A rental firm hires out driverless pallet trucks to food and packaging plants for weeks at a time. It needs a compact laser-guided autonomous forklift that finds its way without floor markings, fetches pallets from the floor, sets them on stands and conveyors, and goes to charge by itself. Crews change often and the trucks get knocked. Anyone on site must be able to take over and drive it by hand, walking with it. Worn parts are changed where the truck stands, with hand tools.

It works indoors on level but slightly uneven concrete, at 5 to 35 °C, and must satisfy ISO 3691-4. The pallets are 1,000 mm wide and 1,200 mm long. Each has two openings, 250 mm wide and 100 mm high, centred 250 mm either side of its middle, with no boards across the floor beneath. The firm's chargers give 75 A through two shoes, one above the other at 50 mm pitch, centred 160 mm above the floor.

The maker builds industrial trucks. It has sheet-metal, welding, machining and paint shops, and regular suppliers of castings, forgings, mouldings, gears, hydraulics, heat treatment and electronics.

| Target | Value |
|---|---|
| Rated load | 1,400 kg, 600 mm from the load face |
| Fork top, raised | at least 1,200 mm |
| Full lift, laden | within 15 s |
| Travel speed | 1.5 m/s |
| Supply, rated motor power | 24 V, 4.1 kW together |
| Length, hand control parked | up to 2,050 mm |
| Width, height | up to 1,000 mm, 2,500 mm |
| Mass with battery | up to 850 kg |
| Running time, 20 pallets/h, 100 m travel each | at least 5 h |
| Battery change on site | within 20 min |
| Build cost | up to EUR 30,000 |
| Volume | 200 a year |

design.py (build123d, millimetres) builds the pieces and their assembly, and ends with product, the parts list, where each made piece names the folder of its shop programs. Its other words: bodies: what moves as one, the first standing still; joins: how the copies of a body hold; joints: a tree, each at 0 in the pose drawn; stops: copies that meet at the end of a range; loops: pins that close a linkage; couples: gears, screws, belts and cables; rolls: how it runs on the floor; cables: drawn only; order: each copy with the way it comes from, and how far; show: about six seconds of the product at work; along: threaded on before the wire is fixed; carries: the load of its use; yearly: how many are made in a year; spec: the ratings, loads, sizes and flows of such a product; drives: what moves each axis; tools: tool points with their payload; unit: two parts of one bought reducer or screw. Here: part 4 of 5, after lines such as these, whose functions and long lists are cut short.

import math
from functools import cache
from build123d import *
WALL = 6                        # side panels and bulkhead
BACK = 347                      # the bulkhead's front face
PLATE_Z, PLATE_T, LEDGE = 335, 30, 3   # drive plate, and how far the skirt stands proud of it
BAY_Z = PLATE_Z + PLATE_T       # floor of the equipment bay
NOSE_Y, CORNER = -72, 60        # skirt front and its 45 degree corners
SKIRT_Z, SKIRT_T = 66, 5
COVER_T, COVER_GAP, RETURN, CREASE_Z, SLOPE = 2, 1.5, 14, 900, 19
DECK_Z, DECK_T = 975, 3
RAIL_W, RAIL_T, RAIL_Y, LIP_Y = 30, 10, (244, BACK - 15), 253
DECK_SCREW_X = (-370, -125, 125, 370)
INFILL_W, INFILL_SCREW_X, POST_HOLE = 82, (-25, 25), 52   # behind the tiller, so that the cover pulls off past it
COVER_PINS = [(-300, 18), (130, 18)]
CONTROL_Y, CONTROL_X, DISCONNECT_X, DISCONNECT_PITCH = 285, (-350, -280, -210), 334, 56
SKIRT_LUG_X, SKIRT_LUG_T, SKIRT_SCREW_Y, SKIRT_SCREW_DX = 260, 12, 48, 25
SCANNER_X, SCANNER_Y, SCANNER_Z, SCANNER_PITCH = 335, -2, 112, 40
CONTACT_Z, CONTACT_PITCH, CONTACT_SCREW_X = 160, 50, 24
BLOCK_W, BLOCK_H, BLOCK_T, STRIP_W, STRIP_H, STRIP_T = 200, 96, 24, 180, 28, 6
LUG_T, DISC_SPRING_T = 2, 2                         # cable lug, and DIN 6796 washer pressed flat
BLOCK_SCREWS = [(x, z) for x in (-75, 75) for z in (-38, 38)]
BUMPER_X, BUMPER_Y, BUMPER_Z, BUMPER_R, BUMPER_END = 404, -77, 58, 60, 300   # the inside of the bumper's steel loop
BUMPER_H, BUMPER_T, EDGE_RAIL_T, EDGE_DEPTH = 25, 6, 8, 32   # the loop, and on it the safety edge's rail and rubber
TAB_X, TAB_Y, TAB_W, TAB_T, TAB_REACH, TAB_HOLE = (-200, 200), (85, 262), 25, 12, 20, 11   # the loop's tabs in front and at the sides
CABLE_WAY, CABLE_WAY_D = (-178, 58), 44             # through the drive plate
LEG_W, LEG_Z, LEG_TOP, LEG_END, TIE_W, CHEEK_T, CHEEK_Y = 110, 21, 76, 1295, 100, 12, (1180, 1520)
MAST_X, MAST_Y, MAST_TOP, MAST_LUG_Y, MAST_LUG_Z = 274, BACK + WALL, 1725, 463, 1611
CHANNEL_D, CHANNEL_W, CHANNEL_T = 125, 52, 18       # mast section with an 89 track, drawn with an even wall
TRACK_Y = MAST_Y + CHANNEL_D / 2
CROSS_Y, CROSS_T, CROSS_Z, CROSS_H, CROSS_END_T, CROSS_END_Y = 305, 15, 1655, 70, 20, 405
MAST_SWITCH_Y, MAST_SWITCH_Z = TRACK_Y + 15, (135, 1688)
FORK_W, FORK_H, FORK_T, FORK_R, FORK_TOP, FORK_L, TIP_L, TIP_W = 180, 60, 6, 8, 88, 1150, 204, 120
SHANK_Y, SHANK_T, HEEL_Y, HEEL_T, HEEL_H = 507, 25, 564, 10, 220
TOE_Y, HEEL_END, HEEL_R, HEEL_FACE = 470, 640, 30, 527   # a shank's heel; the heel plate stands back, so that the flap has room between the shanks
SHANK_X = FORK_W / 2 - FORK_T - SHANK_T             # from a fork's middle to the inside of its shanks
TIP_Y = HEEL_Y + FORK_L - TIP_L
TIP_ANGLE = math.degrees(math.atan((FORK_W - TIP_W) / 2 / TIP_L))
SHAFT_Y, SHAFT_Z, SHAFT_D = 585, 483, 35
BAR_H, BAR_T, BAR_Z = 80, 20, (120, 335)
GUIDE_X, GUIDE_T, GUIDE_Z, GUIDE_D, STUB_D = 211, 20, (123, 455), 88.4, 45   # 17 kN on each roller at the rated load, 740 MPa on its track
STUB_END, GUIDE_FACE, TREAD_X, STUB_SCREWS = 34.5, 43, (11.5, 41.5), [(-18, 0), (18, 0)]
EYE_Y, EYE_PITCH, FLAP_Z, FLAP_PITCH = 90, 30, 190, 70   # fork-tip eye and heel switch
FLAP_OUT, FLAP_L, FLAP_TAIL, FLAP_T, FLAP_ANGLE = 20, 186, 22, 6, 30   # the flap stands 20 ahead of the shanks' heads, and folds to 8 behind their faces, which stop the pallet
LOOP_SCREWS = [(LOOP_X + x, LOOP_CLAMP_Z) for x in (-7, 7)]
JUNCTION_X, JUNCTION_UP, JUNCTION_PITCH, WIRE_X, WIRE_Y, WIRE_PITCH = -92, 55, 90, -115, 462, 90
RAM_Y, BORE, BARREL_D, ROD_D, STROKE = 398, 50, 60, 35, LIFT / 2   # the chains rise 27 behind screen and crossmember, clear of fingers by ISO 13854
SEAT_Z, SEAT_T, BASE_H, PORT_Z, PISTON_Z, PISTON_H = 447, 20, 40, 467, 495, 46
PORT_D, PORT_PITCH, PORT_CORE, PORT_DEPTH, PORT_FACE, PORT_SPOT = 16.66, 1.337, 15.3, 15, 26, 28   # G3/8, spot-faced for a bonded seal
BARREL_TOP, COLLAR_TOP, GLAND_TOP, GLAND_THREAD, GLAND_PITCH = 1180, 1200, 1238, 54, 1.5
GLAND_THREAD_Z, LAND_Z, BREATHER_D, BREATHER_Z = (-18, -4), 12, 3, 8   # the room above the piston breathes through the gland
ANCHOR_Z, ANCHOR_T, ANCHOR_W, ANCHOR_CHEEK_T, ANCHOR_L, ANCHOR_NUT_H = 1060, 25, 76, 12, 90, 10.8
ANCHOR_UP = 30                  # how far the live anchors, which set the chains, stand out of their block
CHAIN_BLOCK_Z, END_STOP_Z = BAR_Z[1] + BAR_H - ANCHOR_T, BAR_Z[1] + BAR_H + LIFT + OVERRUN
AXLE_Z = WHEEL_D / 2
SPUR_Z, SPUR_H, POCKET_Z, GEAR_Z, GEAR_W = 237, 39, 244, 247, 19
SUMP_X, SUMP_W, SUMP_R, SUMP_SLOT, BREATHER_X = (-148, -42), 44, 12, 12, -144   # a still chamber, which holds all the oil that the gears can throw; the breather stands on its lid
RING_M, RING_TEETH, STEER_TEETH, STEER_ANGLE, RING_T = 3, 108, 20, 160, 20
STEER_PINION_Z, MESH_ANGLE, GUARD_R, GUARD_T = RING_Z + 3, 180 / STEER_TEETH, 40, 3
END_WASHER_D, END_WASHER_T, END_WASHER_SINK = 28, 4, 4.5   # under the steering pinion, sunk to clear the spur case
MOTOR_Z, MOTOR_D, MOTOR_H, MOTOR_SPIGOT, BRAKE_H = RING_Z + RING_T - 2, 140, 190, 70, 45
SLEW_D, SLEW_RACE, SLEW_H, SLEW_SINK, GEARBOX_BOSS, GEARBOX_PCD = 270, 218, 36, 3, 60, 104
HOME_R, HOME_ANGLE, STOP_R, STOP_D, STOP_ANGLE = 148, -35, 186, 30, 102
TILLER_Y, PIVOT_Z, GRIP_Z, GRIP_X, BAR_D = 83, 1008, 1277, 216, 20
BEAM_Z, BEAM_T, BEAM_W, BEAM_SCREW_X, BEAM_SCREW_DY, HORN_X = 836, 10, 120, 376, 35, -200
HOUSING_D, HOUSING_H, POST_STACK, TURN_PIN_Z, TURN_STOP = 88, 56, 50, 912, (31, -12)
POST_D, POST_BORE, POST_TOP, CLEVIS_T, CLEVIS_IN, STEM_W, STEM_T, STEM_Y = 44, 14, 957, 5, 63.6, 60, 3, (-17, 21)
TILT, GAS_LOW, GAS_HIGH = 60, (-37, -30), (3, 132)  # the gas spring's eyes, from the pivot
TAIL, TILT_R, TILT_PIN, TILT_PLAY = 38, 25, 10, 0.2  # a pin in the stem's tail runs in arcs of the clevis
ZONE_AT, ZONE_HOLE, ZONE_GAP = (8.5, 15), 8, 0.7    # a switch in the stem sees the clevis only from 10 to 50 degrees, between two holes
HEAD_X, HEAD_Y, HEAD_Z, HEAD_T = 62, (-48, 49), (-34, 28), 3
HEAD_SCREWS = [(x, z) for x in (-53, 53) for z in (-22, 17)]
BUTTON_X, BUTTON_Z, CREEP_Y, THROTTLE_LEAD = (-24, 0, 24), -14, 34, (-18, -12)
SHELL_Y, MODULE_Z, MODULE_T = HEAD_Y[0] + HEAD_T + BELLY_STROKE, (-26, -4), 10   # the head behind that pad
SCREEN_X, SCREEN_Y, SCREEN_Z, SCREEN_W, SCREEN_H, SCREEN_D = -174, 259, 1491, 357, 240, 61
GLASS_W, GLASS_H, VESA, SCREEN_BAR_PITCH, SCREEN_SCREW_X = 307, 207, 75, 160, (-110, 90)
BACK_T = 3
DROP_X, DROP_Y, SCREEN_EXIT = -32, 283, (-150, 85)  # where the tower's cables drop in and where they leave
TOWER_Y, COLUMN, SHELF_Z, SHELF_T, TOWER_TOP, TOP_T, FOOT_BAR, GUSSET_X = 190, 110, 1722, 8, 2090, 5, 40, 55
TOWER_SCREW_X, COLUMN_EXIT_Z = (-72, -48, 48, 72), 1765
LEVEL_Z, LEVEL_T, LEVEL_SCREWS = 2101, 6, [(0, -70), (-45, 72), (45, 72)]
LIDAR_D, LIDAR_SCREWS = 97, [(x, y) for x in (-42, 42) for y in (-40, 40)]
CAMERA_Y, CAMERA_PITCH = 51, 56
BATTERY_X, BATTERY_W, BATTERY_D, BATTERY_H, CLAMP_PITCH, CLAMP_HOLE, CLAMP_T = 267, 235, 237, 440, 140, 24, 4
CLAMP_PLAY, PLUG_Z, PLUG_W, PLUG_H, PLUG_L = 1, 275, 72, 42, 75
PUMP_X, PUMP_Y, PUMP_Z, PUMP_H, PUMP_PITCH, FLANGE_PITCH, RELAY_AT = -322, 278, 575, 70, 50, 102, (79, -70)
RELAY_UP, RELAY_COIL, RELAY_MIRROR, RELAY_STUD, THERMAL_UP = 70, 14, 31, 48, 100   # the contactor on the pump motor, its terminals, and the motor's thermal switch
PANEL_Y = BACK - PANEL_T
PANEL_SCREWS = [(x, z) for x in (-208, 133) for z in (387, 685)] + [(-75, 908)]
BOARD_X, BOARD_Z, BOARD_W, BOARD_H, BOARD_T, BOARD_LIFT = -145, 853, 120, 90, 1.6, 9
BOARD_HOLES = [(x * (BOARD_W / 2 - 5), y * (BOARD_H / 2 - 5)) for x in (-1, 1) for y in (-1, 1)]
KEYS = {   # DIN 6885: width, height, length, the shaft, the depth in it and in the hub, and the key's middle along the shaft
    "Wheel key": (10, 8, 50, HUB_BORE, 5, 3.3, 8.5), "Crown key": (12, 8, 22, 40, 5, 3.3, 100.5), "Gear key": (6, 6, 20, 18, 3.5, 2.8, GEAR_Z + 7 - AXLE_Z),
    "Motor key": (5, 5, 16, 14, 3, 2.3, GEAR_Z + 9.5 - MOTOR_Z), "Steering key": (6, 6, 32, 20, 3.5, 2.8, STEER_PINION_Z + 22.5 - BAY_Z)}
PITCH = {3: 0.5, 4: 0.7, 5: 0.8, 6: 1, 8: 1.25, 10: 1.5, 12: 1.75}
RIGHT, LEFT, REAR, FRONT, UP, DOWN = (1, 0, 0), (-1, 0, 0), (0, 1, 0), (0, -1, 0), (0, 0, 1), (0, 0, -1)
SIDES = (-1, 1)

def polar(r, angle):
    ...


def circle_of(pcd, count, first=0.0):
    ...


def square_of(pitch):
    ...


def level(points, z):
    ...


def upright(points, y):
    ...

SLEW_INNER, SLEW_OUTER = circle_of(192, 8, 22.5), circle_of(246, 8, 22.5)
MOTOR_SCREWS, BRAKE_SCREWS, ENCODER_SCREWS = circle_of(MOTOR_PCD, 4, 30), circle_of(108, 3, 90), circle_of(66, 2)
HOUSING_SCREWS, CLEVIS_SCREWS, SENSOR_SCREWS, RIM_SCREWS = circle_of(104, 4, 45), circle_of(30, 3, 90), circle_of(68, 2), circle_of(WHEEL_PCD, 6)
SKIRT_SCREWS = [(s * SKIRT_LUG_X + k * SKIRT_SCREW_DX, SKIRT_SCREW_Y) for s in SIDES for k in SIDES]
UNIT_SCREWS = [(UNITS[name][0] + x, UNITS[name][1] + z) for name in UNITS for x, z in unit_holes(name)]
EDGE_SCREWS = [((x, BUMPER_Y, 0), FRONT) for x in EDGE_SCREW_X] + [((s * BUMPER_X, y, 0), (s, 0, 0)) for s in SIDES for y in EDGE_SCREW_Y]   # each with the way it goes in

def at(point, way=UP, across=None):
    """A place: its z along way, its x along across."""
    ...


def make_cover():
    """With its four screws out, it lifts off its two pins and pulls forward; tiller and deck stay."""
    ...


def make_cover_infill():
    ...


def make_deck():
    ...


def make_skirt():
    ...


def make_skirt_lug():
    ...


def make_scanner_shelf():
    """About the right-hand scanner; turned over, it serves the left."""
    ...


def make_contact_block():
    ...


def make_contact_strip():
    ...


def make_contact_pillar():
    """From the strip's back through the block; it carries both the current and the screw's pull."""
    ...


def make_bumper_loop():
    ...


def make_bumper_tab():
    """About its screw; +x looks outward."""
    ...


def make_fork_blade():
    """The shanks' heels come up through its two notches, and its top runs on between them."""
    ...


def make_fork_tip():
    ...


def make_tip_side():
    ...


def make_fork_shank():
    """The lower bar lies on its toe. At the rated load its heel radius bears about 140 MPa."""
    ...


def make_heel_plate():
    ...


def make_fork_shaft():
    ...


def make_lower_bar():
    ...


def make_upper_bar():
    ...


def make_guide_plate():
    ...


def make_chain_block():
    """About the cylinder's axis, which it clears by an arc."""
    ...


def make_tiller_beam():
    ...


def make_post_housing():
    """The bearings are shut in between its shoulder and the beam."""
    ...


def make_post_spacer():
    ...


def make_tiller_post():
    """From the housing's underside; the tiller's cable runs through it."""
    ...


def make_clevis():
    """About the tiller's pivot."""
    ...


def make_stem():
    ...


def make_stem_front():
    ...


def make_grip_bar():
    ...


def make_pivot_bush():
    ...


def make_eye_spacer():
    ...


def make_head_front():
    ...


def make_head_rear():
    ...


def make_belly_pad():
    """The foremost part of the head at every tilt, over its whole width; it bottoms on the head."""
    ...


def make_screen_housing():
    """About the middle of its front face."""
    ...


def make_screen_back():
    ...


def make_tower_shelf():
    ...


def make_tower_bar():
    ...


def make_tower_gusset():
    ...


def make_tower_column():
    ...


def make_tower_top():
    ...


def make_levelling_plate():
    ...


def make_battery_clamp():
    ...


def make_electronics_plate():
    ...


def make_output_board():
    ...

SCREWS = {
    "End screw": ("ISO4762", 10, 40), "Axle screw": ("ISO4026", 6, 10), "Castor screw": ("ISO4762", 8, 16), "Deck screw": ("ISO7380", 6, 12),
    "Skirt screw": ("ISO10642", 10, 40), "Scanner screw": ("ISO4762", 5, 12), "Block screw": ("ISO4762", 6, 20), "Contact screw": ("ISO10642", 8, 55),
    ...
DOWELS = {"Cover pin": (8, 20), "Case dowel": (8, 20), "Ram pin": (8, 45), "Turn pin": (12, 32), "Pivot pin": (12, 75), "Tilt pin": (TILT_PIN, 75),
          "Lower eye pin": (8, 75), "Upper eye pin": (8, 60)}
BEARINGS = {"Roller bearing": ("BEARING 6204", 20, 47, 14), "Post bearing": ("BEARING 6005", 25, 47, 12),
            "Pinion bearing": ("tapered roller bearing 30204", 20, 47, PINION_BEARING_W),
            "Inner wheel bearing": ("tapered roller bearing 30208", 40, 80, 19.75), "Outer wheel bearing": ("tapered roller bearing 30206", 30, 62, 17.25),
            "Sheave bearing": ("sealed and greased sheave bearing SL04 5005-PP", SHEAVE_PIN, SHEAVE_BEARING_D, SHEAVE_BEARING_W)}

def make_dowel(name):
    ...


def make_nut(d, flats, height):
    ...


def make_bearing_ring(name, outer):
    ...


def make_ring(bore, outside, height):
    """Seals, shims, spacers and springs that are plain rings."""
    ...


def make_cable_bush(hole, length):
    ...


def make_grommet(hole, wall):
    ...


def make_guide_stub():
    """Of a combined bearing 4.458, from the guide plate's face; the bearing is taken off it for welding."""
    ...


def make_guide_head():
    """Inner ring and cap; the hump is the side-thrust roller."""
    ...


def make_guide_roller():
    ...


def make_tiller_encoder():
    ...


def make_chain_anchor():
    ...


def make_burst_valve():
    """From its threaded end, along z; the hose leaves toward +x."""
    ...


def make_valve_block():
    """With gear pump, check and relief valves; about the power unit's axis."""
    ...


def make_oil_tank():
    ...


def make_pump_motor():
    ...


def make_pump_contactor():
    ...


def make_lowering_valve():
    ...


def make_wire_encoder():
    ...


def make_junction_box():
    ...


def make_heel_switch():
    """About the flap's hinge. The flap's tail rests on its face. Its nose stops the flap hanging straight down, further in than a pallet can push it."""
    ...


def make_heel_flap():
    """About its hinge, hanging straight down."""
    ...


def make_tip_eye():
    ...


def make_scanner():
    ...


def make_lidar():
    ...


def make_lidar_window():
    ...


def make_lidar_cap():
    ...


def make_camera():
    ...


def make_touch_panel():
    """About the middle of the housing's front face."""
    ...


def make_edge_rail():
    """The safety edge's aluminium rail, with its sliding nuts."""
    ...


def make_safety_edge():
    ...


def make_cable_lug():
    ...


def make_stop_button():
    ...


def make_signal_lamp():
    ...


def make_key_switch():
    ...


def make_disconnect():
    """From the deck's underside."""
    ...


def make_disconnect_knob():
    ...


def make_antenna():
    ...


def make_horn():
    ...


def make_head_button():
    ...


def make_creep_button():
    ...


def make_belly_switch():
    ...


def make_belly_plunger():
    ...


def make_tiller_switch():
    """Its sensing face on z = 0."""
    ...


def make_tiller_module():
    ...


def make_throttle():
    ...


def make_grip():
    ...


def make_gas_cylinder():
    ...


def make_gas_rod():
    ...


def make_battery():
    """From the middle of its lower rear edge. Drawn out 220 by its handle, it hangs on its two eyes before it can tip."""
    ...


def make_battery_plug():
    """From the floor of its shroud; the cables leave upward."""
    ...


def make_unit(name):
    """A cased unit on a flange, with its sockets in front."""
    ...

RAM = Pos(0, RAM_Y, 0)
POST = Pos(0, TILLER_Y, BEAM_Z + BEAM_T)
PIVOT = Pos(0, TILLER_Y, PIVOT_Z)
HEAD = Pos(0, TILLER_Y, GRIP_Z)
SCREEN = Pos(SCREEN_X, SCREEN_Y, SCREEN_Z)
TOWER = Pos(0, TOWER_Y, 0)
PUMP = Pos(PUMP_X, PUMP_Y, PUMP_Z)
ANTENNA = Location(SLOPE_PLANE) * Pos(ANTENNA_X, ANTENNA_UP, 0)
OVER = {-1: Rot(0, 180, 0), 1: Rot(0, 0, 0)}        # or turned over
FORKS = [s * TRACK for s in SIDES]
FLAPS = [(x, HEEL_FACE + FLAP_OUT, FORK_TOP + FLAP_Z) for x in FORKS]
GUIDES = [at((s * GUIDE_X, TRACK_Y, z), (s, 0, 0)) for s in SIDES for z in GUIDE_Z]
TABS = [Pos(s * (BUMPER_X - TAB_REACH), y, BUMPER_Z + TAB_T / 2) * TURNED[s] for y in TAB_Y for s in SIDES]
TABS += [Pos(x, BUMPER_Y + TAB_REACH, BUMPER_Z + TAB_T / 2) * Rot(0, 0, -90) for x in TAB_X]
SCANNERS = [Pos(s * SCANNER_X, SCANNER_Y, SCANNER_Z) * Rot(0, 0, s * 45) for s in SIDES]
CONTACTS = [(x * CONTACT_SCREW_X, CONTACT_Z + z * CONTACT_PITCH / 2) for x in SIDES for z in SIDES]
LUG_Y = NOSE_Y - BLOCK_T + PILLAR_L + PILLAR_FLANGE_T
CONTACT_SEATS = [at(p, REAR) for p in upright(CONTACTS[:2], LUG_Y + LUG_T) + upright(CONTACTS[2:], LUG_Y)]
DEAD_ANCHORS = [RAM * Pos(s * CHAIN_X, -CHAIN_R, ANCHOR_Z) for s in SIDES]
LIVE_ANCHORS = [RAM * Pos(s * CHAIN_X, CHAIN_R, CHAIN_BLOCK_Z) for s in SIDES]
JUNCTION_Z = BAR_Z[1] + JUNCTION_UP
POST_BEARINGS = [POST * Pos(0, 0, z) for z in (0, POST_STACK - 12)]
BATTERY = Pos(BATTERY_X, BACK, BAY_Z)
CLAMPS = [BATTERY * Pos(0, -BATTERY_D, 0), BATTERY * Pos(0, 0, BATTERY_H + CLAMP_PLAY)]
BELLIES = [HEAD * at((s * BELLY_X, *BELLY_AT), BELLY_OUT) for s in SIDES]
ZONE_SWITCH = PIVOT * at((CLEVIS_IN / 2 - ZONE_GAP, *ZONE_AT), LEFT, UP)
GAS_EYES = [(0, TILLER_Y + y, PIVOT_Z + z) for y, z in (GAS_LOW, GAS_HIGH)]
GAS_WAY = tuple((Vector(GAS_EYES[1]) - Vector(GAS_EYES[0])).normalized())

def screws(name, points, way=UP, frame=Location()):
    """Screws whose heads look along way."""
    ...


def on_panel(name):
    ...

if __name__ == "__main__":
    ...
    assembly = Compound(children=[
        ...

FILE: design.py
        *[place * Pos(0, 0, ANCHOR_T + ANCHOR_UP) * make_chain_anchor() for place in LIVE_ANCHORS],  # Chain anchor
        *[place * Pos(0, 0, -k * ANCHOR_NUT_H) * make_nut(12, 18, ANCHOR_NUT_H) for place in DEAD_ANCHORS for k in (1, 2)],  # Anchor nut
        *[place * Pos(0, 0, z) * make_nut(12, 18, ANCHOR_NUT_H) for place in LIVE_ANCHORS for z in (ANCHOR_T, -ANCHOR_NUT_H)],  # Anchor nut
        at((0, RAM_Y - PORT_FACE + 12, PORT_Z), FRONT, LEFT) * make_burst_valve(),  # Burst valve-1
        at((0, RAM_Y - PORT_FACE, PORT_Z), FRONT) * make_ring(17.3, 23.8, 2),  # Port seal-1
        PUMP * make_valve_block(),  # Valve block-1
        PUMP * make_oil_tank(),  # Oil tank-1
        PUMP * Pos(0, 0, PUMP_H) * make_pump_motor(),  # Pump motor-1
        PUMP * Pos(*polar(*RELAY_AT), PUMP_H + RELAY_UP) * make_pump_contactor(),  # Pump contactor-1
        PUMP * at((-28, -62, PUMP_H / 2), FRONT) * make_lowering_valve(),  # Lowering valve-1
        *screws("Flange screw", level(square_of(FLANGE_PITCH), -8), DOWN, PUMP),  # Flange screw
        *screws("Flange screw", level(square_of(FLANGE_PITCH), PUMP_H + 8), UP, PUMP),  # Flange screw
        *screws("Pump screw", [(s * PUMP_PITCH / 2, MAST_Y - PUMP_Y, PUMP_H / 2) for s in SIDES], REAR, PUMP),  # Pump screw
        Pos(WIRE_X, MAST_Y + TIE_W / 2 + 15, LEG_TOP) * make_wire_encoder(),  # Wire encoder-1
        *screws("Wire screw", [(WIRE_X + s * WIRE_PITCH / 2, MAST_Y + TIE_W / 2 + 15, LEG_TOP + 4) for s in SIDES]),  # Wire screw

        Pos(0, SHANK_Y - BAR_T, BAR_Z[0]) * make_lower_bar(),  # Lower bar-1
        Pos(0, SHANK_Y - BAR_T, BAR_Z[1]) * make_upper_bar(),  # Upper bar-1
        *[Pos(s * (GUIDE_X - GUIDE_T / 2), 0, 0) * make_guide_plate() for s in SIDES],  # Guide plate
        RAM * Pos(0, 0, CHAIN_BLOCK_Z) * make_chain_block(),  # Chain block-1
        *[Pos(x + s * (SHANK_X + SHANK_T / 2), 0, 0) * make_fork_shank() for x in FORKS for s in SIDES],  # Fork shank
        *[Pos(x, HEEL_FACE, FORK_TOP) * make_heel_plate() for x in FORKS],  # Heel plate
        *[Pos(x, 0, 0) * make_fork_blade() for x in FORKS],  # Fork blade
        *[Pos(x, TIP_Y, FORK_TOP - FORK_T) * make_fork_tip() for x in FORKS],  # Fork tip
        *[Pos(x + s * (FORK_W - FORK_T - 0.2) / 2, TIP_Y + 0.45, FORK_TOP - FORK_T) * Rot(0, 0, s * TIP_ANGLE) * make_tip_side() for x in FORKS for s in SIDES],  # Tip side
        Pos(0, SHAFT_Y, SHAFT_Z) * make_fork_shaft(),  # Fork shaft-1
        *[place * make_guide_stub() for place in GUIDES],  # Guide stub
        *[place * make_guide_head() for place in GUIDES],  # Guide head
        *[place * make_guide_roller() for place in GUIDES],  # Guide roller
        *[c for place in GUIDES for c in screws("Guide screw", level(STUB_SCREWS, GUIDE_FACE), UP, place)],  # Guide screw
        at((JUNCTION_X, SHANK_Y - BAR_T, JUNCTION_Z), FRONT) * make_junction_box(),  # Junction box-1
        *screws("Junction screw", [(JUNCTION_X + s * JUNCTION_PITCH / 2, SHANK_Y - BAR_T - 4, JUNCTION_Z) for s in SIDES], FRONT),  # Junction screw
        *[Pos(p) * make_heel_switch() for p in FLAPS],  # Heel switch
        *[Pos(p) * Rot(FLAP_ANGLE, 0, 0) * make_heel_flap() for p in FLAPS],  # Heel flap
        *screws("Flap screw", [(x + s * FLAP_PITCH / 2, HEEL_FACE + 3, FORK_TOP + FLAP_Z) for x in FORKS for s in SIDES], REAR),  # Flap screw
        *[Pos(x, TIP_Y + EYE_Y, FORK_TOP - FORK_T) * make_tip_eye() for x in FORKS],  # Tip eye
        *screws("Eye screw", [(x + s * EYE_PITCH / 2, TIP_Y + EYE_Y, FORK_TOP) for x in FORKS for s in SIDES]),  # Eye screw

        Location() * make_skirt(),  # Skirt-1
        *[Pos(s * SKIRT_LUG_X, 0, PLATE_Z - SKIRT_LUG_T) * make_skirt_lug() for s in SIDES],  # Skirt lug
        *screws("Skirt screw", level(SKIRT_SCREWS, BAY_Z)),  # Skirt screw
        *[Pos(s * SCANNER_X, SCANNER_Y, SCANNER_Z - SKIRT_T / 2) * OVER[s] * make_scanner_shelf() for s in SIDES],  # Scanner shelf
        *[place * make_scanner() for place in SCANNERS],  # Scanner
        *[c for place in SCANNERS for c in screws("Scanner screw", level(circle_of(SCANNER_PITCH, 2), -SKIRT_T), DOWN, place)],  # Scanner screw
        at((0, NOSE_Y, CONTACT_Z), FRONT) * make_contact_block(),  # Contact block-1
        *screws("Block screw", [(x, NOSE_Y + SKIRT_T, CONTACT_Z + z) for x, z in BLOCK_SCREWS], REAR),  # Block screw
        *[at((0, NOSE_Y - BLOCK_T, CONTACT_Z + s * CONTACT_PITCH / 2), FRONT) * make_contact_strip() for s in SIDES],  # Contact strip
        *screws("Contact screw", upright(CONTACTS, NOSE_Y - BLOCK_T - STRIP_T), FRONT),  # Contact screw
        *[at(p, REAR) * make_contact_pillar() for p in upright(CONTACTS, NOSE_Y - BLOCK_T)],  # Contact pillar
        *[at(p, REAR, LEFT) * make_cable_lug() for p in upright(CONTACTS[:2], LUG_Y)],  # Cable lug
        *[place * make_ring(8.4, 18, DISC_SPRING_T) for place in CONTACT_SEATS],  # Contact washer
        *[place * Pos(0, 0, DISC_SPRING_T) * make_nut(8, 13, 6.8) for place in CONTACT_SEATS],  # Contact nut
        Pos(0, 0, BUMPER_Z) * make_bumper_loop(),  # Bumper loop-1
        *[place * make_bumper_tab() for place in TABS],  # Bumper tab
        *[place * Pos(0, 0, -TAB_T - 1.6) * make_ring(8.4, 16, 1.6) for place in TABS],  # Bumper washer
        *[c for place in TABS for c in screws("Bumper screw", [(0, 0, -TAB_T - 1.6)], DOWN, place)],  # Bumper screw
        Pos(0, 0, BUMPER_Z) * make_edge_rail(),  # Edge rail-1
        Pos(0, 0, BUMPER_Z) * make_safety_edge(),  # Safety edge-1
        *[c for point, way in EDGE_SCREWS for c in screws("Edge screw", [point], tuple(-Vector(way)), Pos(0, 0, BUMPER_Z))],  # Edge screw

        BATTERY * make_battery(),  # Battery-1
        BATTERY * Pos(0, -BATTERY_D, PLUG_Z) * make_battery_plug(),  # Battery plug-1
        *[place * make_battery_clamp() for place in CLAMPS],  # Battery clamp
        *screws("Clamp screw", [(s * CLAMP_PITCH / 2, -CLAMP_HOLE, CLAMP_T) for s in SIDES], UP, CLAMPS[0]),  # Clamp screw
        *[c for place in CLAMPS for c in screws("Clamp screw", [(s * CLAMP_PITCH / 2, -CLAMP_T, CLAMP_HOLE) for s in SIDES], FRONT, place)],  # Clamp screw
        Pos(0, BACK, 0) * make_electronics_plate(),  # Electronics plate-1
        *screws("Plate screw", upright(PANEL_SCREWS, PANEL_Y), FRONT),  # Plate screw
        on_panel("Traction controller") * make_unit("Traction controller"),  # Traction controller-1
        on_panel("Steering drive") * make_unit("Steering drive"),  # Steering drive-1
        on_panel("Branch fuses") * make_unit("Branch fuses"),  # Branch fuses-1
        on_panel("Safety controller") * make_unit("Safety controller"),  # Safety controller-1
        on_panel("Ethernet switch") * make_unit("Ethernet switch"),  # Ethernet switch-1
        on_panel("Converter") * make_unit("Converter"),  # Converter-1
        on_panel("Inertial sensor") * make_unit("Inertial sensor"),  # Inertial sensor-1
        on_panel("Vehicle computer") * make_unit("Vehicle computer"),  # Vehicle computer-1
        on_panel("Fuse") * make_unit("Fuse"),  # Fuse-1
        on_panel("Pump fuse") * make_unit("Pump fuse"),  # Pump fuse-1
        on_panel("Main contactor") * make_unit("Main contactor"),  # Main contactor-1
        on_panel("Charge contactor") * make_unit("Charge contactor"),  # Charge contactor-1
        *screws("Unit screw", upright(UNIT_SCREWS, PANEL_Y - 5), FRONT),  # Unit screw
        at((BOARD_X, PANEL_Y - BOARD_LIFT, BOARD_Z), FRONT) * make_output_board(),  # Output board-1
        *[at((BOARD_X + x, PANEL_Y, BOARD_Z + z), FRONT) * make_ring(3.2, 6, BOARD_LIFT) for x, z in BOARD_HOLES],  # Board spacer
        *screws("Board screw", [(BOARD_X + x, PANEL_Y - BOARD_LIFT - BOARD_T, BOARD_Z + z) for x, z in BOARD_HOLES], FRONT),  # Board screw

        Location() * make_cover(),  # Cover-1
        *[Pos(x, y, BAY_Z - 12) * make_dowel("Cover pin") for x, y in COVER_PINS],  # Cover pin
        Location() * make_cover_infill(),  # Cover infill-1
        ANTENNA * make_antenna(),  # Antenna-1
        ANTENNA * Pos(0, 0, -DECK_T - 5) * make_nut(10, 16, 5),  # Antenna nut-1
        Pos(0, 0, DECK_Z) * make_deck(),  # Deck-1
        *screws("Deck screw", [(x, RAIL_Y[1], DECK_Z + DECK_T) for x in DECK_SCREW_X] + [(x, RAIL_Y[0], DECK_Z + DECK_T) for x in INFILL_SCREW_X]),  # Deck screw
        *screws("Deck screw", [(x, RAIL_Y[0], DECK_Z + COVER_T) for x in DECK_SCREW_X]),  # Deck screw
        Pos(CONTROL_X[0], CONTROL_Y, DECK_Z + DECK_T) * make_stop_button(),  # Stop button-1
        Pos(CONTROL_X[1], CONTROL_Y, DECK_Z + DECK_T) * make_signal_lamp(),  # Signal lamp-1
        Pos(CONTROL_X[2], CONTROL_Y, DECK_Z + DECK_T) * Rot(0, 0, -25) * make_key_switch(),  # Key switch-1
        *[Pos(x, CONTROL_Y, DECK_Z - 5) * make_nut(22, 27, 5) for x in CONTROL_X],  # Control nut
        Pos(DISCONNECT_X, CONTROL_Y, DECK_Z) * make_disconnect(),  # Disconnect-1
        Pos(DISCONNECT_X, CONTROL_Y, DECK_Z + 22) * make_disconnect_knob(),  # Disconnect knob-1
        *screws("Disconnect screw", [(DISCONNECT_X + s * DISCONNECT_PITCH / 2, CONTROL_Y, DECK_Z + DECK_T) for s in SIDES]),  # Disconnect screw

        Pos(0, TILLER_Y, BEAM_Z) * make_tiller_beam(),  # Tiller beam-1
        *screws("Beam screw", [(x * BEAM_SCREW_X, y * BEAM_SCREW_DY, 0) for x in SIDES for y in SIDES], UP, POST),  # Beam screw
        Pos(HORN_X, TILLER_Y, BEAM_Z) * make_horn(),  # Horn-1
        POST * make_post_housing(),  # Post housing-1
        *screws("Housing screw", level(HOUSING_SCREWS, 8), UP, POST),  # Housing screw
        *[place * make_bearing_ring("Post bearing", True) for place in POST_BEARINGS],  # Post bearing outer
        *[place * make_bearing_ring("Post bearing", False) for place in POST_BEARINGS],  # Post bearing inner
        POST * Pos(0, 0, 12) * make_post_spacer(),  # Post spacer-1
        POST * make_tiller_post(),  # Tiller post-1
        at((0, TILLER_Y + POST_BORE / 2 + 1, TURN_PIN_Z), REAR) * make_dowel("Turn pin"),  # Turn pin-1
        *[POST * Pos(s * TURN_STOP[0], TURN_STOP[1], HOUSING_H - 17) * make_dowel("Turn pin") for s in SIDES],  # Turn pin
        POST * at((0, 0, -BEAM_T), DOWN, LEFT) * make_tiller_encoder(),  # Tiller encoder-1
        *screws("Sensor screw", level(SENSOR_SCREWS, -BEAM_T - 3), DOWN, POST),  # Sensor screw
        PIVOT * make_clevis(),  # Clevis-1
        *screws("Clevis screw", level(CLEVIS_SCREWS, POST_TOP + CLEVIS_T - PIVOT_Z), UP, PIVOT),  # Clevis screw
        Pos(0, TILLER_Y, POST_TOP + CLEVIS_T) * make_cable_bush(POST_BORE, CLEVIS_T),  # Cable bush-1
        PIVOT * at((-37.5, 0, 0), RIGHT) * make_dowel("Pivot pin"),  # Pivot pin-1
        PIVOT * at((-37.5, 0, -TILT_R), RIGHT) * make_dowel("Tilt pin"),  # Tilt pin-1
        PIVOT * at((-37.5, *GAS_LOW), RIGHT) * make_dowel("Lower eye pin"),  # Lower eye pin-1
        PIVOT * at((-STEM_W / 2, *GAS_HIGH), RIGHT) * make_dowel("Upper eye pin"),  # Upper eye pin-1
        *[at(eye, (s, 0, 0)) * Pos(0, 0, wide / 2) * make_eye_spacer() for eye, wide in zip(GAS_EYES, (17.3, 8.3)) for s in SIDES],  # Eye spacer
        at(GAS_EYES[0], GAS_WAY) * make_gas_rod(),  # Gas spring rod-1
        at(GAS_EYES[1], tuple(-Vector(GAS_WAY))) * make_gas_cylinder(),  # Gas spring-1
        PIVOT * make_stem(),  # Stem-1
        PIVOT * make_stem_front(),  # Stem front-1
        ZONE_SWITCH * make_tiller_switch(),  # Tiller switch-1

        ZONE_SWITCH * Pos(0, 0, CLEVIS_IN / 2 - ZONE_GAP - STEM_W / 2 + STEM_T) * make_nut(8, 13, 4),  # Tiller nut-1
        *[PIVOT * at((s * STEM_W / 2, 0, 0), (-s, 0, 0)) * make_pivot_bush() for s in SIDES],  # Pivot bush
        HEAD * at((0, 0, 0), RIGHT) * make_grip_bar(),  # Grip bar-1
        HEAD * make_head_front(),  # Head front-1
        HEAD * make_head_rear(),  # Head rear-1
        *screws("Head screw", upright(HEAD_SCREWS, 4), REAR, HEAD),  # Head screw
        HEAD * Pos(0, SHELL_Y + HEAD_T, 0) * make_tiller_module(),  # Tiller module-1
        *[HEAD * at((x, HEAD_Y[1], BUTTON_Z), REAR) * make_head_button() for x in BUTTON_X],  # Head button
        HEAD * Pos(0, CREEP_Y, HEAD_Z[1]) * make_creep_button(),  # Creep button-1
        *[place * make_belly_switch() for place in BELLIES],  # Belly switch
        *[place * make_belly_plunger() for place in BELLIES],  # Belly plunger
        *[place * Pos(0, 0, -HEAD_T - 3) * make_nut(12, 15, 3) for place in BELLIES],  # Belly nut
        HEAD * make_belly_pad(),  # Belly pad-1
        *[HEAD * at((x, HEAD_Y[1] - HEAD_T, BUTTON_Z), FRONT) * make_nut(16, 19, 3) for x in BUTTON_X],  # Button nut
        HEAD * at((0, CREEP_Y, HEAD_Z[1] - HEAD_T), DOWN) * make_nut(16, 19, 3),  # Button nut-4
        *[HEAD * at((s * (HEAD_X + 1), 0, 0), (s, 0, 0)) * make_throttle() for s in SIDES],  # Throttle
        *screws("Throttle screw", [(s * (HEAD_X + 18), BAR_D / 2 + 10, 0) for s in SIDES], REAR, HEAD),  # Throttle screw
        *[HEAD * at((s * (HEAD_X + 26), 0, 0), (s, 0, 0)) * make_grip() for s in SIDES],  # Grip

        SCREEN * make_screen_housing(),  # Screen housing-1
        SCREEN * Pos(0, SCREEN_D, 0) * make_screen_back(),  # Screen back-1
        Pos(DROP_X, DROP_Y, SCREEN_Z + SCREEN_H / 2 - COVER_T) * make_grommet(22, COVER_T),  # Drop grommet-1
        SCREEN * at((SCREEN_EXIT[0], SCREEN_D, SCREEN_EXIT[1]), FRONT) * make_grommet(28, BACK_T),  # Screen grommet-1
        SCREEN * make_touch_panel(),  # Touch panel-1
        *screws("Back screw", [(CHANNEL_W / 2 - MAST_X, SCREEN_Y + SCREEN_D - 3, SCREEN_Z + s * SCREEN_BAR_PITCH / 2) for s in SIDES], FRONT),  # Back screw
        *screws("Panel screw", upright(square_of(VESA), SCREEN_D), REAR, SCREEN),  # Panel screw
        *[c for s in SIDES for c in screws("Screen screw", [(x, SCREEN_D - 14, s * SCREEN_H / 2) for x in SCREEN_SCREW_X], (0, 0, s), SCREEN)],  # Screen screw

        TOWER * Pos(0, 0, SHELF_Z) * make_tower_shelf(),  # Tower shelf-1
        Pos(0, CROSS_Y, SHELF_Z) * make_tower_bar(),  # Tower bar-1
        *[Pos(s * GUSSET_X, CROSS_Y - FOOT_BAR, SHELF_Z) * make_tower_gusset() for s in SIDES],  # Tower gusset
        TOWER * Pos(0, 0, SHELF_Z + SHELF_T) * make_tower_column(),  # Tower column-1
        TOWER * at((20, -COLUMN / 2, TOWER_TOP - 22), REAR) * make_grommet(16, 3),  # Camera grommet-1
        TOWER * at((DROP_X, COLUMN / 2, COLUMN_EXIT_Z), FRONT) * make_grommet(24, 3),  # Column grommet-1
        TOWER * Pos(0, 0, TOWER_TOP) * make_tower_top(),  # Tower top-1
        *screws("Tower screw", [(x, CROSS_Y + CROSS_T, SHELF_Z - FOOT_BAR / 2) for x in TOWER_SCREW_X], REAR),  # Tower screw
        *[TOWER * Pos(*p, TOWER_TOP + TOP_T) * make_ring(6.5, 16, LEVEL_Z - TOWER_TOP - TOP_T) for p in LEVEL_SCREWS],  # Levelling spring
        TOWER * Pos(0, 0, LEVEL_Z) * make_levelling_plate(),  # Levelling plate-1
        *screws("Levelling screw", level(LEVEL_SCREWS, TOWER_TOP), DOWN, TOWER),  # Levelling screw
        TOWER * Pos(0, 0, LEVEL_Z + LEVEL_T) * make_lidar(),  # Lidar-1
        TOWER * Pos(0, 0, LEVEL_Z + LEVEL_T + 77) * make_lidar_window(),  # Lidar window-1
        TOWER * Pos(0, 0, LEVEL_Z + LEVEL_T + 128) * make_lidar_cap(),  # Lidar cap-1
        *screws("Lidar screw", level(LIDAR_SCREWS, LEVEL_Z), DOWN, TOWER),  # Lidar screw
        Pos(0, CAMERA_Y, TOWER_TOP) * make_camera(),  # Camera-1
        *screws("Camera screw", [(s * CAMERA_PITCH / 2, CAMERA_Y, TOWER_TOP + TOP_T) for s in SIDES]),  # Camera screw
    ])


# The product

def copies(name, count=1, first=1):
    return [f"{name}-{k}" for k in range(first, first + count)]


def named(*names):
    """Copies from "Name", "Name-2" or ("Name", count)."""
    return [c for n in names for c in (copies(*n) if isinstance(n, tuple) else [n if n[-1].isdigit() and "-" in n else n + "-1"])]


def threads(male, d, points, way, length, pitch=None):
    return [{"male": male, "d": d, "pitch": pitch or PITCH[d], "from": list(p), "to": list(Vector(p) + Vector(way) * length)} for p in points]


def bought(label, finish, material, grams, *thread_lists, **more):
    listed = [t for some in thread_lists for t in some]
    return {"bought": label, "finish": finish, "material": material, "grams": grams, **({"threads": listed} if listed else {}), **more}


BLACK, ORANGE, ZINC, BRIGHT = "#262628 paint", "#ea571e paint", "zinc steel", "steel"
DARK, RUBBER, RED, GREY = "#222224 plastic", "black rubber", "#e0282c plastic", "#8c9094 paint"
S235, S355, FREE_CUTTING, IRON = "mild steel S235", "structural steel S355", "free-cutting steel 11SMnPb30", "ductile iron"
MADE = [
    (S235, BLACK, ["Bulkhead", "Side panel", "Drive plate", "Crossmember", "Crossmember end", "Mast lug", "Cable duct", "Screen bar", "Loop bracket",
                   "Cylinder post", "Cylinder seat", "Castor post", "Castor pad", "Steering stop", "Nip guard", "Slot baffle", "Bumper lug", "Cover rail", "Deck rail",
                   "Beam ledge", "Mast stop", "Deck", "Skirt", "Skirt lug", "Scanner shelf", "Bumper loop", "Bumper tab", "Tiller beam", "Clevis", "Stem", "Stem front",
                   "Grip bar", "Screen back", "Tower shelf", "Tower bar", "Tower gusset", "Tower column", "Tower top", "Levelling plate", "Battery clamp", "Chain guard",
                   "Plate bearer", "Cylinder strap"]),
    (S355, BLACK, ["Leg", "Leg nose", "Roller cheek", "Foot tie", "Left upright", "Right upright", "Lower bar", "Upper bar", "Guide plate", "Chain block",
                   "Heel plate", "Fork blade", "Fork tip", "Tip side", "Fork shaft", "Cylinder base", "Barrel", "Barrel collar",
                   "Anchor lug", "Anchor cheek", "Ram cap", "Ram eye", "Rocker"]),
    ("structural steel S690", BLACK, ["Fork shank"]),   # 540 MPa at three times the rated load
    ("steel DC01", ORANGE, ["Cover"]), (S235, ORANGE, ["Cover infill"]), ("steel DC01", BLACK, ["Screen housing"]),
    (FREE_CUTTING, ZINC, ["Roller spacer", "Wheel washer", "Post spacer", "Post housing"]), (FREE_CUTTING, BRIGHT, ["Pinion spacer", "Cup spacer"]),
    ("steel C45", "blackened steel", ["Roller axle", "Rocker pin", "Sheave", "Tiller post", "Wheel hub"]), ("steel C45", BRIGHT, ["Steering gear"]),
    ("alloy steel 42CrMo4", BRIGHT, ["Wheel shaft", "Sheave pin"]), ("case-hardening steel 16MnCr5", BRIGHT, ["Steering pinion", "Motor pinion", "Spur gear"]),
    ("hardened shaft steel", "chrome", ["Piston rod"]), (IRON, BRIGHT, ["Piston"]), (IRON, "blackened steel", ["Gland"]),
    (IRON, GREY, ["Bevel case", "Bevel cover"]), (S355, GREY, ["Spur case"]), ("aluminium 6061-T6", "aluminium", ["Electronics plate"]),
    ("copper", "copper", ["Contact strip"]), ("brass C360", "brass", ["Contact pillar"]),
    ("phosphor bronze", "bronze", ["Pivot bush"]), ("acetal (POM)", DARK, ["Eye spacer"]), ("phenolic laminate", DARK, ["Contact block"]),
    ("PA12", DARK, ["Head front", "Head rear", "Belly pad"]), ("FR4", "green", ["Output board"])]

MOTOR = "AC induction motor 24 V 1.5 kW 3000 rpm, 15 N m peak"
BRAKE = "spring-applied brake 24 V 25 W 16 N m"
BEVELS = "spiral bevel gearbox set 7:45, case-hardened and lapped"
SLEWING = "sealed four-point slewing bearing 270 x 172 x 44"
SERVO = "servo gearmotor 24 V 400 W with safety-rated absolute encoder and 40:1 planetary gearbox"
CASTOR = "sprung swivel castor 100 x 50, polyurethane, 500 kg; springs of 60 N/mm set to 800 N at its fitted height, 6 mm each way to its stops"
GUIDE = "combined mast bearing 4.458, side roller set by an eccentric"
PUMP_MOTOR = "DC pump motor 24 V 2.2 kW with thermal switch, and its 200 A start contactor with mirror contact"
SAFETY_EDGE = "pressure-sensitive safety edge 25 x 40 on its rail, ISO 13856-2, 24 V, with 8.2 kOhm end resistor"
LIDAR = "navigation lidar 360 degrees, PoE, 10 W"
GAS_SPRING = "gas spring 15/6, 150 N, 60 stroke"
DISCONNECT = "mushroom battery disconnect 400 A"
HEEL_SWITCH = "pallet flap switch with return spring and Hall sensor, 24 V"
BELLY_SWITCH = "safety plunger switch M12x1 with return spring, 4 mm stroke, NC and NO contact, 24 V"
ORIGIN = [(0, 0, 0)]
CONTROL_THREAD, BUTTON_THREAD = threads(True, 22, ORIGIN, DOWN, 16, 1.5), threads(True, 16, ORIGIN, DOWN, 16, 1)

pieces = {name: {"folder": name.lower().replace(" ", "_"), "material": material, "finish": finish} for material, finish, names in MADE for name in names}
pieces["Barrel collar"]["threads"] = threads(False, GLAND_THREAD, ORIGIN, UP, COLLAR_TOP - BARREL_TOP, GLAND_PITCH)
pieces["Drive plate"]["threads"] = threads(False, 12, [(*polar(HOME_R, HOME_ANGLE), 0)], UP, PLATE_T, 1)
pieces["Steering gear"]["threads"] = threads(False, 8, [(BREATHER_X, 0, 0)], UP, RING_T, 1)
pieces["Left upright"]["threads"] = threads(False, 12, [(0, TRACK_Y - MAST_SWITCH_Y, z - LEG_TOP) for z in MAST_SWITCH_Z], LEFT, CHANNEL_T, 1)
pieces["Gland"]["threads"] = threads(True, GLAND_THREAD, [(0, 0, GLAND_THREAD_Z[0])], UP, GLAND_THREAD_Z[1] - GLAND_THREAD_Z[0], GLAND_PITCH)
pieces["Stem"]["threads"] = threads(False, 8, [(STEM_W / 2, *ZONE_AT)], LEFT, STEM_T, 1)
pieces |= {name: {"bought": f"{kind} {'' if kind == 'TAPPING' else 'M'}{d}x{length}", "finish": "brass" if name == "Contact screw" else "blackened steel"}
           for name, (kind, d, length) in SCREWS.items()}
pieces |= {name: {"bought": f"ISO2338 {d}x{length}", "finish": "blackened steel"} for name, (d, length) in DOWELS.items()}
pieces |= {name: bought(f"parallel key DIN 6885 A {w}x{h}x{length}", BRIGHT, "steel C45", round(w * h * length * 0.0074)) for name, (w, h, length, *_) in KEYS.items()}
pieces |= {f"{name} {part}": {"bought": label, **({} if label.startswith("BEARING") else {"finish": BRIGHT, "material": "bearing steel 100Cr6"})}
           for name, (label, *_) in BEARINGS.items() for part in ("inner", "outer")}
pieces |= {
    "Bumper washer": {"bought": "ISO7089 M8", "finish": ZINC}, "Switch nut": {"bought": "ISO4035 M12x1"}, "Anchor nut": {"bought": "ISO4032 M12", "finish": "blackened steel"},
    "Contact nut": {"bought": "ISO4032 M8", "finish": "brass"}, "Antenna nut": {"bought": "ISO4035 M10x0.75"}, "Cover seal": {"bought": "ORING 140x3", "material": "rubber NBR"},
    "Tiller nut": {"bought": "ISO4035 M8x1"}, "Belly nut": bought("panel nut M12x1", "brass", "brass C360", 2, threads(False, 12, ORIGIN, UP, 3, 1)),
    "Control nut": bought("panel nut M22x1.5", DARK, "PA6", 2, threads(False, 22, ORIGIN, UP, 5, 1.5)),
    "Button nut": bought("panel nut M16x1", "brass", "brass C360", 3, threads(False, 16, ORIGIN, UP, 3, 1)),
    "Circlip": bought("circlip DIN 471 25x1.2", "blackened steel", "spring steel", 2, flexible=True),
    "Snap ring": bought("snap ring WRE 47", "blackened steel", "spring steel", 5, flexible=True),
    "End washer": bought("countersunk shaft end washer 28 x 4 for M6", "blackened steel", "steel C45", 17),
    "Rocker bush": bought("wrapped plain bush 20 x 23 x 12, ISO 3547, PTFE-lined", "bronze", "phosphor bronze", 9),
    "Gear nut": bought("self-locking shaft nut M15x1", "blackened steel", "steel C45", 17, threads(False, 15, ORIGIN, UP, 7.6, 1)),
    **{name: bought(f"shim ring DIN 988 {size}", BRIGHT, "spring steel", grams) for name, size, grams in (
        ("Roller shim", "20x28x1", 2.4), ("Inner shim", "63x80x0.5", 7.5), ("Outer shim", "50x62x0.5", 4), ("Pinion shim", "20x28x0.5", 1.2), ("Sheave spacer", "25x35x1", 3.7))},
    "Contact washer": bought("conical spring washer DIN 6796 8", ZINC, "spring steel", 3),
    **{name: bought(f"cable grommet for a {hole} hole in a {wall} wall", RUBBER, "rubber EPDM", grams) for name, hole, wall, grams in (
        ("Grommet", 36, WALL, 6), ("Plate grommet", CABLE_WAY_D, PLATE_T, 22), ("Camera grommet", 16, 3, 2), ("Column grommet", 24, 3, 3), ("Drop grommet", 22, COVER_T, 2.5),
        ("Screen grommet", 28, BACK_T, 4))},
    "Cable bush": bought("ribbed push-in cable bush 14 x 10", RUBBER, "TPE", 1),
    "Port seal": bought("bonded seal G3/8, NBR in a steel ring", ZINC, S235, 3),
    "Shaft seal": bought("radial shaft seal 40x52x7", RUBBER, "rubber NBR", 12),
    "Wiper": bought("rod wiper 35x45x7", "#1f5fb0 rubber", "rubber NBR", 6),
    "Piston seal": bought("piston seal 50x42x6, polyurethane", "#1f5fb0 rubber", "TPU", 5),
    "Guide ring": bought("split piston guide ring 50x45x9.7", "#3f5a46 plastic", "TPU", 7),
    "Oil plug": bought("screw plug DIN 908 M12x1.5 with sealing ring", ZINC, S235, 11, threads(True, 12, ORIGIN, DOWN, 12, 1.5)),
    "Breather": bought("gearbox breather M8x1 with riser and splash baffle", "brass", "brass C360", 17, threads(True, 8, ORIGIN, DOWN, 8, 1)),
    "Board spacer": bought("nylon spacer 6 x 3.2 x 9", "white plastic", "PA6", 0.2),
    "Levelling spring": bought("elastomer spring 16 x 6.5 x 8", RUBBER, "rubber CR", 1.5),
    "Safety edge": bought(SAFETY_EDGE, RUBBER, "rubber EPDM", 700),
    "Edge rail": bought(SAFETY_EDGE, BLACK, "aluminium 6063-T6", 450, *[threads(False, 5, [Vector(p) + Vector(way) * BUMPER_T], way, EDGE_RAIL_T) for p, way in EDGE_SCREWS]),
    "Load roller": bought("pallet-truck roller 74 x 70, polyurethane on steel", "#b8402a plastic", S235, 850),
    "Drive tyre": bought("bolt-on drive wheel 230 x 70, polyurethane on a steel centre", "#b8402a plastic", S235, 6500),
    "Castor plate": bought(CASTOR, ZINC, S235, 620), "Castor fork": bought(CASTOR, ZINC, S235, 1500), "Castor wheel": bought(CASTOR, "#b8402a plastic", S235, 1300),
    "Guide stub": bought("weld-in stub of mast bearing 4.458", BRIGHT, S355, 780, threads(False, 5, level(STUB_SCREWS, STUB_END), DOWN, 12)),
    "Guide head": bought(GUIDE, BRIGHT, "bearing steel 100Cr6", 320), "Guide roller": bought(GUIDE, BRIGHT, "bearing steel 100Cr6", 780),
    "Traction stator": bought(MOTOR, "#30353c paint", "aluminium A380", 10500, threads(False, 6, level(BRAKE_SCREWS, MOTOR_H), DOWN, 14)),
    "Traction rotor": bought(MOTOR, BRIGHT, "steel C45", 5500),
    "Brake": bought(BRAKE, ZINC, S235, 2900, threads(False, 4, level(ENCODER_SCREWS, BRAKE_H), DOWN, 10)), "Brake disc": bought(BRAKE, "#5a4636 paint", S235, 300),
    "Motor encoder": bought("safety hollow-shaft encoder 10 mm, 1024 lines, two independent outputs, 24 V", DARK, "aluminium A380", 150),
    "Tiller encoder": bought("absolute hollow-shaft angle sensor 25 mm, 24 V", DARK, "aluminium A380", 140),
    "Bevel pinion": bought(BEVELS, BRIGHT, "case-hardening steel 16MnCr5", 300, threads(True, 15, [(0, 0, GEAR_Z + GEAR_W - AXLE_Z - 0.3)], UP, 9.3, 1)),
    "Crown wheel": bought(BEVELS, BRIGHT, "case-hardening steel 16MnCr5", 1700),
    "Slewing ring inner": bought(SLEWING, BRIGHT, "alloy steel 42CrMo4", 3900),
    "Slewing ring outer": bought(SLEWING, BRIGHT, "alloy steel 42CrMo4", 5400, threads(False, 10, level(SLEW_OUTER, PLATE_Z + SLEW_SINK - MOTOR_Z), DOWN, 24)),
    "Steering gearbox": bought(SERVO, "aluminium", "aluminium A380", 3000),
    "Steering shaft": bought(SERVO, BRIGHT, "alloy steel 42CrMo4", 450, threads(False, 6, [(0, 0, STEER_PINION_Z + END_WASHER_SINK + 0.3 - BAY_Z)], UP, 16)),
    "Steering motor": bought(SERVO, BLACK, "aluminium A380", 1400),
    "Proximity switch": bought("inductive proximity switch M12x1, 4 mm range, 24 V, with angled plug", DARK, "brass C360", 40, threads(True, 12, ORIGIN, UP, 74, 1)),
    "Tiller switch": bought("fail-safe inductive switch M8x1, 1.5 mm range, two outputs, 24 V", DARK, "brass C360", 12, threads(True, 8, ORIGIN, UP, 30, 1)),
    "Chain anchor": bought("anchor bolt M12 for leaf chain LH0844", "blackened steel", "alloy steel 42CrMo4", 130, threads(True, 12, ORIGIN, DOWN, ANCHOR_L)),
    "Burst valve": bought("hose burst valve G3/8 with swivel elbow", ZINC, S235, 220, threads(True, PORT_D, ORIGIN, UP, 14, PORT_PITCH)),
    "Valve block": bought("power-pack manifold with 6 l/min gear pump, check valve, 185 bar relief valve and 8 l/min pressure-compensated lowering regulator", "aluminium", "aluminium 6061-T6", 3800,
                          threads(False, 10, [(s * PUMP_PITCH / 2, BACK - PUMP_Y, PUMP_H / 2) for s in SIDES], FRONT, 18), threads(False, 20, [(-28, -62, PUMP_H / 2)], REAR, 26, 1.5),
                          threads(False, 6, level(square_of(FLANGE_PITCH), 0), UP, 16), threads(False, 6, level(square_of(FLANGE_PITCH), PUMP_H), DOWN, 16)),
    "Oil tank": bought("power-pack tank 2.3 l with breather cap, filled", "white plastic", "HDPE", 2300), "Pump motor": bought(PUMP_MOTOR, "#24408c paint", S235, 8200),
    "Pump contactor": bought(PUMP_MOTOR, DARK, "bakelite", 450),
    "Lowering valve": bought("proportional cartridge valve M20x1.5, normally shut, with manual override, coil 24 V 20 W and its 0-10 V current driver", DARK, S235, 450,
                             threads(True, 20, ORIGIN, DOWN, 22, 1.5)),
    "Wire encoder": bought("two-channel draw-wire encoder 1500 mm, 24 V, CANopen Safety", "aluminium", "aluminium A380", 600),
    "Junction box": bought("sensor distribution box, four ports, 24 V", DARK, "PBT-GF30", 150),
    "Loop clamp": bought("steel end bracket of the energy chain", BLACK, S235, 88, threads(False, 5, upright(LOOP_SCREWS, MAST_Y), REAR, 8)),
    "Heel switch": bought(HEEL_SWITCH, DARK, "PA6-GF30", 90), "Heel flap": bought(HEEL_SWITCH, DARK, "PA6-GF30", 65),
    "Tip eye": bought("photoelectric sensor with test input, 24 V, 500 mm", DARK, "zinc", 45, threads(False, 4, [(s * EYE_PITCH / 2, 0, 0) for s in SIDES], DOWN, 9)),
    "Scanner": bought("safety laser scanner 270 degrees 24 V 4 W", "#303034 plastic", "PC", 280, threads(False, 5, level(circle_of(SCANNER_PITCH, 2), 0), UP, 10)),
    "Lidar": bought(LIDAR, BLACK, "aluminium A380", 650, threads(False, 5, level(LIDAR_SCREWS, 0), UP, 9)),
    "Lidar window": bought(LIDAR, "#f8363f plastic", "acrylic", 200), "Lidar cap": bought(LIDAR, DARK, "ABS", 25),
    "Camera": bought("depth camera, PoE, 6 W", BLACK, "aluminium A380", 400, threads(False, 5, [(s * CAMERA_PITCH / 2, 0, 0) for s in SIDES], DOWN, 10)),
    "Touch panel": bought("touch panel 15 inch, PoE, 18 W, VESA 75", "#0c1c38 plastic", "aluminium A380", 2200, threads(False, 4, upright(square_of(VESA), SCREEN_D - 3), FRONT, 10)),
    "Cable lug": bought("cable lug 25 mm2, M8", "copper", "copper", 14),
    "Stop button": bought("emergency stop button 22 mm, two NC contacts, 24 V 6 A", RED, "PA6", 60, CONTROL_THREAD),
    "Signal lamp": bought("signal lamp 22 mm, LED 24 V 1 W", "#e6e6e6 plastic", "PC", 30, CONTROL_THREAD),
    "Key switch": bought("key switch 22 mm, off, manual, automatic, 24 V 16 A", "#77787a paint", "zinc", 70, CONTROL_THREAD),
    "Disconnect": bought(DISCONNECT, DARK, "bakelite", 650, threads(False, 5, [(s * DISCONNECT_PITCH / 2, 0, 0) for s in SIDES], DOWN, 10),
                         threads(True, 12, [(0, 0, 22)], UP, 25)),
    "Disconnect knob": bought(DISCONNECT, RED, "PA6", 50, threads(False, 12, ORIGIN, UP, 25)),
    "Antenna": bought("WLAN stub antenna", DARK, "ABS", 15, threads(True, 10, ORIGIN, DOWN, 14, 0.75)),
    "Horn": bought("disc horn 24 V 24 W", BLACK, S235, 220, threads(True, 8, ORIGIN, UP, 10)),
    "Head button": bought("push button 16 mm, 24 V", DARK, "PA6", 8, BUTTON_THREAD), "Creep button": bought("creep speed button 16 mm, 24 V", DARK, "PA6", 12, BUTTON_THREAD),
    "Belly switch": bought(BELLY_SWITCH, BRIGHT, "brass C360", 10, threads(True, 12, ORIGIN, DOWN, 16, 1)), "Belly plunger": bought(BELLY_SWITCH, BRIGHT, "brass C360", 8),
    "Tiller module": bought("potted CAN switch module with through terminals, 24 V", DARK, "PC", 30),
    "Throttle": bought("Hall thumb throttle for a 20 mm bar, 5 V", DARK, "PA6-GF30", 40, threads(False, 4, [(BAR_D / 2, 0, 17)], RIGHT, 12)),
    "Grip": bought("handle grip 20 x 128", RUBBER, "rubber EPDM", 38),
    "Gas spring": bought(GAS_SPRING, BLACK, S235, 70), "Gas spring rod": bought(GAS_SPRING, "blackened steel", "steel C45", 35),
    "Battery": bought("LiFePO4 battery 24 V 210 Ah with CAN BMS, thermistors and protection, 300 A and 600 A for 30 s, and a charging socket", "#3c4654 paint", S235, 60000,
                      threads(False, 6, [(s * CLAMP_PITCH / 2, -BATTERY_D, CLAMP_HOLE) for s in SIDES], REAR, 12)),
    "Battery plug": bought("finger-safe battery plug 350 A with pilot contacts", RED, "PC", 380),
    "Traction controller": bought("AC motor controller 24 V 250 A with key input, precharge, brake output and safe torque off", DARK, "aluminium A380", 1900),
    "Steering drive": bought("servo drive 24 V 25 A, 60 A peak, CANopen, with logic supply and safe torque off", BLACK, "aluminium A380", 550),
    "Safety controller": bought("safety controller 24 V, two channels, with speed and angle monitoring, safety edge input and safe brake contacts", "#e8c21a plastic", "PC", 350),
    "Ethernet switch": bought("PoE Ethernet switch 24 V", GREY, "aluminium A380", 300),
    "Converter": bought("isolated DC converter 24 V to 24 V 150 W", "aluminium", "aluminium A380", 450),
    "Inertial sensor": bought("inertial sensor, six axes, 24 V", "#c8642a paint", "aluminium A380", 70),
    "Vehicle computer": bought("fanless vehicle computer 24 V 30 W with WLAN, CAN and I/O", "#55595f paint", "aluminium A380", 1500),
    "Fuse": bought("fuse 300 A in a covered holder", DARK, "PA6", 160), "Pump fuse": bought("fuse 150 A in a covered holder", DARK, "PA6", 160),
    "Branch fuses": bought("covered fuse box with minus bus: 15 A control, 40 A steering, 100 A charge", DARK, "PA6", 320),
    "Main contactor": bought("sealed contactor 400 A with mirror contact, coil 24 V 12 W", DARK, "bakelite", 650),
    "Charge contactor": bought("contactor 125 A, coil 24 V 10 W", DARK, "bakelite", 400)}

bodies = {
    "chassis": [],
    "drive unit": named("Bevel case", "Bevel cover", "Cover seal", ("Cover screw", 6), ("Oil plug", 2), "Breather", "Shaft seal", "Inner wheel bearing outer", "Outer wheel bearing outer",
                        "Inner shim", "Outer shim", ("Pinion bearing outer", 2), "Cup spacer", "Spur case", ("Case dowel", 3), "Steering gear", ("Case screw", 4),
                        ("Lid screw", 4), "Traction stator", ("Motor screw", 4), "Brake", ("Brake screw", 3), "Motor encoder", ("Encoder screw", 2), "Slewing ring inner", ("Race screw", 8)),
    "drive wheel": named("Wheel shaft", "Inner wheel bearing inner", "Outer wheel bearing inner", "Crown wheel", "Crown key", "Wheel hub", "Drive tyre", ("Rim screw", 6), "Wheel key",
                         "Wheel washer", "Wheel screw"),
    "countershaft": named("Bevel pinion", "Pinion shim", ("Pinion bearing inner", 2), "Pinion spacer", "Spur gear", "Gear key", "Gear nut"),
    "rotor": named("Traction rotor", "Motor pinion", "Motor key", "Brake disc"),
    "steering pinion": named("Steering shaft", "Steering pinion", "Steering key", "End washer", "Pinion screw"),
    "ram": named("Piston rod", "Piston", "Piston seal", "Guide ring", ("Ram pin", 2), "Ram cap", "Ram eye", "Sheave pin", ("Sheave spacer", 2), ("Sheave bearing inner", 2), ("Circlip", 2),
                 "Chain guard", ("Guard screw", 2)),
    "carriage": named("Lower bar", "Upper bar", ("Guide plate", 2), "Chain block", ("Fork shank", 4), ("Heel plate", 2), ("Fork blade", 2), ("Fork tip", 2), ("Tip side", 4),
                      "Fork shaft", ("Guide stub", 4), ("Guide head", 4), ("Guide screw", 8), "Junction box", ("Junction screw", 2),
                      ("Heel switch", 2), ("Flap screw", 4), ("Tip eye", 2), ("Eye screw", 4),
                      ("Chain anchor", 2, 3), ("Anchor nut", 4, 5)),
    "tiller post": named("Tiller post", ("Post bearing inner", 2), "Circlip-3", "Turn pin", "Clevis", ("Clevis screw", 3), "Cable bush", "Pivot pin", "Lower eye pin", ("Eye spacer", 2)),
    "tiller": named("Stem", "Stem front", ("Pivot bush", 2), "Tilt pin", "Upper eye pin", ("Eye spacer", 2, 3), "Grip bar", "Head front", "Head rear", ("Head screw", 4), "Tiller module",
                    ("Head button", 3), "Creep button", ("Button nut", 4), ("Belly switch", 2), ("Belly nut", 2), "Tiller switch", "Tiller nut",
                    ("Throttle", 2), ("Throttle screw", 2), ("Grip", 2)),
    "belly pad": named("Belly pad", ("Belly plunger", 2)),
    **{f"heel flap {k}": named(f"Heel flap-{k}") for k in (1, 2)},
    **{f"bogie {k}": named(*[(name, count, count * (k - 1) + 1) for name, count in (
        ("Rocker", 2), ("Rocker bush", 2), ("Roller axle", 2), ("Axle screw", 4), ("Roller spacer", 4), ("Roller bearing inner", 4))]) for k in (1, 2)},
    "gas rod": named("Gas spring rod"), "gas cylinder": named("Gas spring"),
    **{f"sheave {k}": named(f"Sheave-{k}", f"Sheave bearing outer-{k}", ("Snap ring", 2, 2 * k - 1)) for k in (1, 2)},
    **{f"guide roller {k}": named(f"Guide roller-{k}") for k in range(1, 5)},
    **{f"load roller {k}": named(f"Load roller-{k}", ("Roller bearing outer", 2, 2 * k - 1)) for k in range(1, 5)},
    **{f"castor {k}": named(f"Castor fork-{k}") for k in (1, 2)}, **{f"castor wheel {k}": named(f"Castor wheel-{k}") for k in (1, 2)}}


def joined(how, host, *names):
    return [[named(host)[0], c, how] for c in named(*names)]


def paired(how, hosts, guests):
    """Each host with its share of the guests."""
    hosts, guests = named(hosts), named(guests)
    return [[hosts[k * len(hosts) // len(guests)], c, how] for k, c in enumerate(guests)]


joins = [   # MAG welds
    *joined("weld", "Bulkhead", ("Leg", 2), "Left upright", "Right upright", ("Plate bearer", 2, 3), ("Side panel", 2), "Cylinder seat", "Loop bracket", ("Anchor cheek", 2), "Deck rail"),
    *joined("weld", "Foot tie", ("Leg", 2), "Cylinder post"), *joined("weld", "Cylinder seat", "Cylinder post"), *joined("weld", "Anchor lug", ("Anchor cheek", 2)),
    *paired("weld", ("Leg", 2), ("Roller cheek", 4)), *paired("weld", ("Leg nose", 2), ("Roller cheek", 4)),
    *joined("weld", "Left upright", "Leg-1", "Crossmember end-1", "Mast lug", "Cable duct", "Screen bar"), *joined("weld", "Right upright", "Leg-2", "Crossmember end-2"),
    *joined("weld", "Crossmember", ("Crossmember end", 2)), *joined("weld", "Drive plate", ("Castor post", 2), ("Steering stop", 2), "Nip guard"),
    *paired("weld", ("Castor post", 2), ("Castor pad", 2)),
    *[j for k in (1, 2) for j in joined("weld", f"Side panel-{k}", "Cover rail", "Deck rail", f"Slot baffle-{k}", f"Beam ledge-{k}", f"Plate bearer-{k}", f"Bumper lug-{k}", f"Bumper lug-{k + 2}")],
    *joined("weld", "Skirt", ("Skirt lug", 2), ("Scanner shelf", 2), ("Bumper lug", 2, 5)), *joined("weld", "Bumper loop", ("Bumper tab", 6)),
    *joined("weld", "Lower bar", ("Guide plate", 2), ("Fork shank", 4)), *joined("weld", "Upper bar", ("Guide plate", 2), ("Fork shank", 4), "Chain block"),
    *joined("weld", "Fork shaft", ("Fork shank", 4)), *paired("weld", ("Fork blade", 2), ("Fork shank", 4)), *paired("weld", ("Fork blade", 2), ("Heel plate", 2)),
    *paired("weld", ("Heel plate", 2), ("Fork shank", 4)), *paired("weld", ("Fork blade", 2), ("Tip side", 4)),
    *paired("weld", ("Fork blade", 2), ("Fork tip", 2)), *paired("weld", ("Fork tip", 2), ("Tip side", 4)), *paired("weld", ("Guide plate", 2), ("Guide stub", 4)),
    *joined("weld", "Guide plate-1", "Fork shank-2"), *joined("weld", "Guide plate-2", "Fork shank-3"),
    *joined("weld", "Barrel", "Cylinder base", "Barrel collar"), *joined("weld", "Ram cap", "Ram eye"),
    *joined("weld", "Stem", "Stem front", "Grip bar"),
    *joined("weld", "Tower shelf", "Tower bar", ("Tower gusset", 2), "Tower column"), *joined("weld", "Tower column", "Tower top"), *joined("weld", "Tower bar", ("Tower gusset", 2)),
    *paired("press", ("Load roller", 4), ("Roller bearing outer", 8)), *paired("press", ("Rocker", 4), ("Rocker bush", 4)),
    *joined("press", "Bevel case", "Shaft seal", "Inner wheel bearing outer", ("Pinion bearing outer", 2)), *joined("press", "Bevel cover", "Outer wheel bearing outer"),
    *joined("press", "Wheel shaft", "Inner wheel bearing inner", "Outer wheel bearing inner", "Crown wheel"),
    *joined("press", "Bevel pinion", ("Pinion bearing inner", 2)), *joined("press", "Traction rotor", "Motor pinion"), *joined("press", "Spur case", ("Case dowel", 3)),
